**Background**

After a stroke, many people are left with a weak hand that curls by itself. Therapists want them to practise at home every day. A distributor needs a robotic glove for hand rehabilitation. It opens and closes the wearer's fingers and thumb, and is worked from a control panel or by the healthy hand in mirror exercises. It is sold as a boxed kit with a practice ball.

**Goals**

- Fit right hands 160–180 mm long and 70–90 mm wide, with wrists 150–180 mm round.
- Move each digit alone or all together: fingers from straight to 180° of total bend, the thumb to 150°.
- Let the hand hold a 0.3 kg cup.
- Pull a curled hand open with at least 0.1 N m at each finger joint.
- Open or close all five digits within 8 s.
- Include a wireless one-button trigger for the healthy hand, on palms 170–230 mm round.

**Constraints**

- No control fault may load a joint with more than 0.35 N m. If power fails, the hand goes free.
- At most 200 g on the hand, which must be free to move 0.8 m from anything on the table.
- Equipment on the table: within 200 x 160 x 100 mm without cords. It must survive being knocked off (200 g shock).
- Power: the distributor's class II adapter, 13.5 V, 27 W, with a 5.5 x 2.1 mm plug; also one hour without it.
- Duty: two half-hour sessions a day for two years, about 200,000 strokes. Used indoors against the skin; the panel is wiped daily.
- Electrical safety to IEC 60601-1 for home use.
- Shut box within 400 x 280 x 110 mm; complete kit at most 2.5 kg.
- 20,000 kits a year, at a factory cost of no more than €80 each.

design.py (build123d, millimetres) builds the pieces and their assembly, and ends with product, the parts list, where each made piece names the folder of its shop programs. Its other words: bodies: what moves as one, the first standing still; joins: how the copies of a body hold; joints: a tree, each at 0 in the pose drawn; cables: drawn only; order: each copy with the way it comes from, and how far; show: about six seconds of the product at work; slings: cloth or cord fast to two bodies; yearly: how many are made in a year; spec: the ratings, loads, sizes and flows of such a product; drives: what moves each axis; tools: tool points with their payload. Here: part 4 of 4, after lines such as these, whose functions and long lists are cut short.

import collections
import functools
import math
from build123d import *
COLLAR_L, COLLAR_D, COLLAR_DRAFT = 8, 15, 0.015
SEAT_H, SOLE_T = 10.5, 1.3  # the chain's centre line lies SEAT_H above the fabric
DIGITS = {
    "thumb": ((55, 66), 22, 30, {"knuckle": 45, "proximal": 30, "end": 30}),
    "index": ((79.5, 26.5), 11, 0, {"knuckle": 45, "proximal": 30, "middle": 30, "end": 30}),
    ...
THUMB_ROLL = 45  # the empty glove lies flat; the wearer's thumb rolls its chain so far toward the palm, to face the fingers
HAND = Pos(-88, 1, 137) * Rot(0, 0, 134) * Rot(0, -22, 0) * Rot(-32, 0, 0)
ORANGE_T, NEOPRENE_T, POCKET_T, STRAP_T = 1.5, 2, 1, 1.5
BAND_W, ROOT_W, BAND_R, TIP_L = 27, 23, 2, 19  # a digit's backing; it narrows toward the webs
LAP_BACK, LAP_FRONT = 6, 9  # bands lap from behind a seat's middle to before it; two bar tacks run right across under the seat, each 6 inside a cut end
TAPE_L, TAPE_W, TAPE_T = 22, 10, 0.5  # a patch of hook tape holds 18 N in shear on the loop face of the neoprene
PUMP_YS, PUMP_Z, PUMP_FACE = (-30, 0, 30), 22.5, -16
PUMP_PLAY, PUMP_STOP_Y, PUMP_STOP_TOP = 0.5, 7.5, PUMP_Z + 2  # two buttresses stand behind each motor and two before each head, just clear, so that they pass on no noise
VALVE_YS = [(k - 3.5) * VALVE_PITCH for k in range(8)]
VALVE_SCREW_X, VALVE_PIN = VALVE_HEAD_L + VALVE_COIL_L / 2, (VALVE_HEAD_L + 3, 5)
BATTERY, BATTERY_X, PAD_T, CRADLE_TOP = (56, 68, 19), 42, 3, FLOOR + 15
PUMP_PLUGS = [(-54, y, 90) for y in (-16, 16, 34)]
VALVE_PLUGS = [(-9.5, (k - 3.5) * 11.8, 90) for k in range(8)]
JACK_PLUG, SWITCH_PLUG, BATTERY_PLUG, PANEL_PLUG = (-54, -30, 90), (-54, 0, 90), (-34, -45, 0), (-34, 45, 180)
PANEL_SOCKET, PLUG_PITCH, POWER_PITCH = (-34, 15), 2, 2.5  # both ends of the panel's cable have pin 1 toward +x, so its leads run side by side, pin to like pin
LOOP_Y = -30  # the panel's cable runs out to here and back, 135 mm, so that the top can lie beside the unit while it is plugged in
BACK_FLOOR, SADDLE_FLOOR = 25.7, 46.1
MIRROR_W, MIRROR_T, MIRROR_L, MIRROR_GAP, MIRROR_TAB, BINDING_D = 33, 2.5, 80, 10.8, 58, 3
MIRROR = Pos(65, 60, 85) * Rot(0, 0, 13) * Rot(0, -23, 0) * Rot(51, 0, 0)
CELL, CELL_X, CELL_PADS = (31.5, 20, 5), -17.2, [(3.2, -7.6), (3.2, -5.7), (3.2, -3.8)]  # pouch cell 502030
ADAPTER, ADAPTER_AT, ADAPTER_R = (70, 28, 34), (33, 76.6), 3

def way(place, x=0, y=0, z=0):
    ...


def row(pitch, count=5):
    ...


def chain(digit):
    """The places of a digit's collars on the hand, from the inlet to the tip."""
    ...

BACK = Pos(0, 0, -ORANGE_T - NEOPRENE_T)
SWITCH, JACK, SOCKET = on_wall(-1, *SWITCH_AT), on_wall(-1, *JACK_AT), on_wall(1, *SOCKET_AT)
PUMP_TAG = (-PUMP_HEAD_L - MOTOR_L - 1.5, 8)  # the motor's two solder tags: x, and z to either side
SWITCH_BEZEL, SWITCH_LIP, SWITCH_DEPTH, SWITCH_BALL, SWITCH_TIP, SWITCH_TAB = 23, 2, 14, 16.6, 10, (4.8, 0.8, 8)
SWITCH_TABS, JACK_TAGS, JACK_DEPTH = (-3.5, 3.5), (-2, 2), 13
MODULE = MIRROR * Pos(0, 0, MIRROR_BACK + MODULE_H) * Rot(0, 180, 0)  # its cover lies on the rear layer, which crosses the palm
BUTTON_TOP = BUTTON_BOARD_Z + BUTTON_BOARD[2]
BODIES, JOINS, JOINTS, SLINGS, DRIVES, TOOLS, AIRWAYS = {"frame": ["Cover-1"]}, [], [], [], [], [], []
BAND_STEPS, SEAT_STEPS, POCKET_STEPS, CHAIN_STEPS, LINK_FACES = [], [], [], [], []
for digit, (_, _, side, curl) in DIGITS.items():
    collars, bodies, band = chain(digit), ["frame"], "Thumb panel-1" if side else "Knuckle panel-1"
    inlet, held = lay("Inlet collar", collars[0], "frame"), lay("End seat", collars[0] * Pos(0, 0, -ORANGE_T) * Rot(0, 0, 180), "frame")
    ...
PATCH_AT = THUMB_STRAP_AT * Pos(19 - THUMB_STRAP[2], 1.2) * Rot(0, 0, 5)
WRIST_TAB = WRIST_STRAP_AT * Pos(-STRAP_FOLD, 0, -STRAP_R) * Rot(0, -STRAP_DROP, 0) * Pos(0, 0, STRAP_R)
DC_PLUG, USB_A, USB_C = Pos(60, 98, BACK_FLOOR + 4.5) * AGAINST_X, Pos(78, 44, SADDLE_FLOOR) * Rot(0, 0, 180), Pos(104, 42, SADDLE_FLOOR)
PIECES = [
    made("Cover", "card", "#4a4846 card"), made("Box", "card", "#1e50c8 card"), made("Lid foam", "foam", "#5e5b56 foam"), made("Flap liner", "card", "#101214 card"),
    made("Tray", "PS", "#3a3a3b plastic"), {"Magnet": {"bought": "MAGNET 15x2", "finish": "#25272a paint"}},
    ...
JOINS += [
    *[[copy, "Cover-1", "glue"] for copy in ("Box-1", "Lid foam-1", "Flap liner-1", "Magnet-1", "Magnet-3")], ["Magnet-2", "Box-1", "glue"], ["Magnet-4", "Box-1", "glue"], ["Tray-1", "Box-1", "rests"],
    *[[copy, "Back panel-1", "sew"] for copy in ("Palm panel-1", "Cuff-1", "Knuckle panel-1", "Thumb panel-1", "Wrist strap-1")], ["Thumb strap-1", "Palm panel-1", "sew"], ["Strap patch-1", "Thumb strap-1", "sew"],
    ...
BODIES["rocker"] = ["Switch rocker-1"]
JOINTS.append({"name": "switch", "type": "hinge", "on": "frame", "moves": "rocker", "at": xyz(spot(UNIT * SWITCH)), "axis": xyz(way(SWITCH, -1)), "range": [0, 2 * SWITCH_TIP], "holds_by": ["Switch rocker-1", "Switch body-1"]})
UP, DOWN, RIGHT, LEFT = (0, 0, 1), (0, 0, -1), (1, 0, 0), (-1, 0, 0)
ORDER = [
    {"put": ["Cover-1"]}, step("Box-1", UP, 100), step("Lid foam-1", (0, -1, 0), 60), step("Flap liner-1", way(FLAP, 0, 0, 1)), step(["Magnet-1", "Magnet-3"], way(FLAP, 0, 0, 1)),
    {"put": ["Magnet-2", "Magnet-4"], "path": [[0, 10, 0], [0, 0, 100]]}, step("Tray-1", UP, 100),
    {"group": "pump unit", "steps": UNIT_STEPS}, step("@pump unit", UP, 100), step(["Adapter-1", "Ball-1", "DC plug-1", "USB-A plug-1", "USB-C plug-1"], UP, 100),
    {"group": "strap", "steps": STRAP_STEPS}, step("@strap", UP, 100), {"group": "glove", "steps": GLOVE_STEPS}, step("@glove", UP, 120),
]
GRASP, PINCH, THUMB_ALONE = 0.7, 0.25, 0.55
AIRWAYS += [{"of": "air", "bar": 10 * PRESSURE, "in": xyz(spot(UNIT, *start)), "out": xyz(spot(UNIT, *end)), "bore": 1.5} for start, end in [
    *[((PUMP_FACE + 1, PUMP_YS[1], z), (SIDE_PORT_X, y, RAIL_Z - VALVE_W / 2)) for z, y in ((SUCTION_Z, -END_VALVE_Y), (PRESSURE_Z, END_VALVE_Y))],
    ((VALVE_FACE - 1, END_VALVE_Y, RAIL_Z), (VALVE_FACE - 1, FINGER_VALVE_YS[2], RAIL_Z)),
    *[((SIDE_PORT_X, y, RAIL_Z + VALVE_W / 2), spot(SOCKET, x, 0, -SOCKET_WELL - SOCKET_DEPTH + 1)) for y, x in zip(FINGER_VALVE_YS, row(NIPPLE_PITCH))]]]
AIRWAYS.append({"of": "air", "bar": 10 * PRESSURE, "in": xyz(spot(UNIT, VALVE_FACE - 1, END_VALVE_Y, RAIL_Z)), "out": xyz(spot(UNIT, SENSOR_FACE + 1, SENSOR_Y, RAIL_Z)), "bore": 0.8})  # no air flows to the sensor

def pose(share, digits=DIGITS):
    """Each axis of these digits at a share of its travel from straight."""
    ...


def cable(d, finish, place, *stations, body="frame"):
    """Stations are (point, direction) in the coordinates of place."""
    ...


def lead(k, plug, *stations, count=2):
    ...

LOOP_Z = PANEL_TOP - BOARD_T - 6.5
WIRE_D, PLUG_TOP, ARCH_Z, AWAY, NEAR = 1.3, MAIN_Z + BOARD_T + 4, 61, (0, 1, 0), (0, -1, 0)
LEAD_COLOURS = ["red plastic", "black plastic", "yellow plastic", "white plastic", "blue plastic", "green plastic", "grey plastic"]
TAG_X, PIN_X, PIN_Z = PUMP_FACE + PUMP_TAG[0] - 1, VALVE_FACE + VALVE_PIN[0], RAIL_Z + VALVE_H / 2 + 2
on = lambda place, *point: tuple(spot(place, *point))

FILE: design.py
# Supply rails
#   13.5 V, 2 A: adapter, its cord, jack, main board J1 (3 A), fuse F1 (2.5 A); it feeds the charger U1 (12.6 V, 0.75 A, held off while the pumps run) and, through two diodes, the switch
#   11.1 V, 2.6 Ah: battery (plus, minus, thermistor), J2 (3 A), fuse F2 (2.5 A); through two diodes it feeds the switch. The controller reads its voltage and thermistor, and stops the pumps at 50 C
#   +12V, 1.7 A at most: behind the rocker switch (J3, four-way, 3 A), which so stops pumps and valves; unpowered, the valves vent the glove
#     pumps 1 to 3, 0.35 A each: a resetting fuse of 0.5 A, a transistor and a flyback diode each, J4 to J6 (three-way), two leads each
#     five finger valves, the vent valve and two reversing valves, 0.08 A each: a transistor and a flyback diode each, J7 to J14 (two-way), two leads each
#   +3V3, 0.3 A: converter U2, from the switch or from the adapter, so that the charge lamp works with the switch off; controller, radio, the pressure sensor
#     (on the board) and, over the seven-way cable from J15, the panel's touch chip and lamps. A stroke ends at the level set, 40 to 150 kPa or -30 to -65 kPa, or after 6 s, whichever comes first;
#     the pumps' dead heads, 200 and -80 kPa (-71 at 1000 m), lie beyond both, and a leak or a weak battery only makes the stroke run out its time
#   3.7 V, 250 mAh: the mirror strap's cell (plus, minus, thermistor), charged at 0.1 A from the USB cord; button and radio
CABLES = [
    *[lead(0, plug, ((TAG_X, y, PUMP_Z + PUMP_TAG[1]), (0, plug[1] - y - 4, 3)), ((TAG_X + 1, plug[1] - 1, 46), UP), ((plug[0] - 10, plug[1] - 1, ARCH_Z), RIGHT)) for y, plug in zip(PUMP_YS, PUMP_PLUGS)],
    *[lead(1, plug, ((TAG_X, y, PUMP_Z - PUMP_TAG[1]), (-1, 1, 1)), ((TAG_X - 2.5, y + 4, PUMP_STOP_TOP - 2), UP), ((TAG_X + 1, plug[1] + 1.5, 48), UP), ((plug[0] - 10, plug[1] + 1, ARCH_Z), RIGHT)) for y, plug in zip(PUMP_YS, PUMP_PLUGS)],
    *[lead(k, plug, ((PIN_X, y + s * VALVE_PIN[1], PIN_Z), UP), ((PIN_X - 7, y + s * VALVE_PIN[1], PIN_Z + 7), LEFT), ((plug[0] + 8, plug[1] + s, ARCH_Z - 2), LEFT)) for y, plug in zip(VALVE_YS, VALVE_PLUGS) for k, s in enumerate((-1, 1))],
    *[lead(k, JACK_PLUG, (on(JACK, -JACK_TAGS[k], 0, -JACK_DEPTH), RIGHT), ((-65, JACK_PLUG[1] + s, 53), UP), ((-59.5, JACK_PLUG[1] + s, ARCH_Z - 2), RIGHT)) for k, s in enumerate((-1, 1))],
    lead(0, SWITCH_PLUG, (on(SWITCH, 1, SWITCH_TABS[1], -SWITCH_DEPTH - 5), UP), ((-59.5, -3, ARCH_Z - 3), RIGHT)),
    lead(1, SWITCH_PLUG, (on(SWITCH, -2, SWITCH_TABS[0], -SWITCH_DEPTH - 5), AWAY), ((-66, 9, 52), UP), ((-60, 5.5, ARCH_Z - 1), (2, -1, 0))),
    *[lead(k, BATTERY_PLUG, ((25 + s, -BATTERY[1] / 2, 10), NEAR), ((4, -62, 9 - 0.7 * s), LEFT), ((BATTERY_PLUG[0] + s, -62, 36), UP), ((BATTERY_PLUG[0] + s, -53, ARCH_Z - 1), AWAY), count=3) for k, s in enumerate(row(PLUG_PITCH, 3))],
    *[lead(k, PANEL_PLUG, *[((PANEL_SOCKET[0] + s, y, z), toward) for y, z, toward in ((PANEL_SOCKET[1], LOOP_Z + 4, NEAR), (LOOP_Y + 4, LOOP_Z + 4, NEAR), (LOOP_Y, LOOP_Z, DOWN), (LOOP_Y + 4, LOOP_Z - 4, AWAY), (PANEL_PLUG[1] - 6, LOOP_Z - 4, AWAY))], count=7)
      for k, s in enumerate(row(-PLUG_PITCH, 7))],
    *[cable(0.7, LEAD_COLOURS[k], MODULE, ((CELL_X + CELL[0] / 2, y, BUTTON_TOP + 2), RIGHT), ((x, y, BUTTON_TOP), (1, 0, -1))) for k, (x, y) in enumerate(CELL_PADS)],
    cable(3.2, "black rubber", Pos(), ((ADAPTER_AT[0] + ADAPTER[0] / 2 + 9, ADAPTER_AT[1], BACK_FLOOR + ADAPTER[2] / 2), RIGHT), ((89, 84, 54), (0, 1, 1)), ((70, 93, 64), LEFT), ((20, 91, 63), (-3, -1, 0)), ((3, 73, 70), (0, -2, 1)),
          ((17, 66, 85), RIGHT), ((26, 80, 73), (-1, 1, -2)), ((8, 82, 68), (-3, -1, 1)), ((2, 66, 80), (1, -3, 2)), ((18, 54, 85), (3, -1, -0.3)), ((49, 38, 77), (3, -0.6, -0.6)), ((76, 38, 67), (3, 0.4, -1.2)),
          ((90, 54, 54), (0, 3, -2)), ((89, 80, 33), (0, 3, -0.6)), ((74, 98, 30.5), LEFT), (on(DC_PLUG), LEFT)),
    cable(2.6, "white plastic", Pos(), (on(USB_A, 0, 0, 3.5), RIGHT),
          *[((96 + 17 * math.cos(a) + n / 3, 37.5 + 0.75 * n, 72 + 10 * math.sin(a) + 5 * math.cos(a)), (-17 * math.sin(a), 0.5, 10 * math.cos(a) - 5 * math.sin(a))) for n in range(11) for a in [n * math.pi / 2]],
          (on(USB_C, 0, 0, 3), RIGHT)),
    cable(1.2, "white plastic", Pos(81, 42, 67) * Rot(0, 0, -24), ((-1, 9, 3), NEAR), ((2, 3, 0), NEAR), ((0, -5.4, 0), LEFT), ((-2, 3, 0), AWAY), ((1, 9, 3), AWAY)),  # its twist tie
]


def stitches(place, finish, *corners, body="frame"):
    """Top-stitching on the face z = 0 of place, from corner to corner."""
    return [cable(THREAD_D, finish, place, *(((*end, THREAD_D / 2), (b[0] - a[0], b[1] - a[1], 0)) for end in (a, b)), body=body) for a, b in zip(corners, corners[1:])]


THREAD_D, HEM, BLACK_THREAD, ORANGE_THREAD = 0.5, 1.5, "#0c0c0d fabric", "#d96c10 fabric"
MIRROR_FACE, MIRROR_HEM, TAB_X = MIRROR * Pos(0, 0, MIRROR_T), MIRROR_W / 2 - HEM, MIRROR_L / 2 - MIRROR_TAB
SEAM_Y, SEAM_TIP = BAND_W / 2 - HEM, COLLAR_L / 2 + TIP_L - BAND_W / 2
patch = [(s * (TAPE_L / 2 - 1), t * (TAPE_W / 2 - 1)) for s, t in ((-1, -1), (1, -1), (1, 1), (-1, 1), (-1, -1))]
STITCHES = [
    *stitches(MIRROR_FACE, BLACK_THREAD, (TAB_X + 18, -MIRROR_HEM), (TAB_X + 18, MIRROR_HEM)),
    *[seam for y in (-MIRROR_HEM, MIRROR_HEM) for seam in stitches(MIRROR_FACE, BLACK_THREAD, (TAB_X + 14, y), (MIRROR_L / 2, y))],
    *stitches(HAND * PATCH_AT * Pos(0, 0, STRAP_T + TAPE_T), ORANGE_THREAD, *patch),
    *stitches(HAND * WRIST_TAB * Pos(0, 0, NEOPRENE_T), BLACK_THREAD, (-16, -7), (-16, 6)),
    *[seam for y in (HEM - ROOT_W / 2, ROOT_W / 2 - HEM) for seam in stitches(HAND * chain("thumb")[2] * Pos(0, 0, -SEAT_H), ORANGE_THREAD, (-23, y), (LAP_FRONT, y))],
    # The hems of every link, the pockets' seams round the fingertips, and the edges of knuckle panel and back
    *[seam for body, face, start, last in LINK_FACES for y in (-SEAM_Y, SEAM_Y) for seam in stitches(face, ORANGE_THREAD, (start, y), (SEAM_TIP if last else LAP_FRONT, y), body=body)],
    *[cable(THREAD_D, ORANGE_THREAD, face, *((on(Pos(SEAM_TIP, 0) * Rot(0, 0, a), SEAM_Y, 0, THREAD_D / 2), way(Rot(0, 0, a), 0, 1)) for a in row(45)), body=body) for body, face, _, last in LINK_FACES if last],
    *[seam for digit in list(DIGITS)[1:] for y in (HEM / 2 - ROOT_W / 2, ROOT_W / 2 - HEM / 2) for seam in stitches(HAND * chain(digit)[2] * Pos(0, 0, -SEAT_H), ORANGE_THREAD, (-LAP_FRONT, y), (LAP_FRONT, y))],
    *stitches(HAND * BACK * Pos(0, 0, NEOPRENE_T), BLACK_THREAD, (-3, -31), (-3, -35), (3, -41), (25, -39.5)),
]

product = {
    "name": "Pneumatic hand rehabilitation glove",
    "yearly": 20000,
    "pieces": {name: piece for group in PIECES for name, piece in group.items()},
    "bodies": BODIES,
    "joins": JOINS,
    "joints": JOINTS,
    "slings": SLINGS,
    "drives": DRIVES,
    "tools": TOOLS,
    "cables": CABLES + STITCHES,
    "order": ORDER,
    "show": [{"light": True, "seconds": 0.2}, *[{"move": {**pose(fingers), **pose(thumb, ["thumb"]), "roll": roll}, "seconds": 1.3} for fingers, thumb, roll in ((0, 0, 0), (GRASP, PINCH, THUMB_ROLL), (0, 0, 0))],
             *[{"move": pose(THUMB_ALONE if digit == "thumb" else GRASP, [digit]), "seconds": 0.5} for digit in list(DIGITS)[::-1]]],
    "spec": {"grams": 2200, "volts": 13.5, "watts": 27, "flows": AIRWAYS},
}
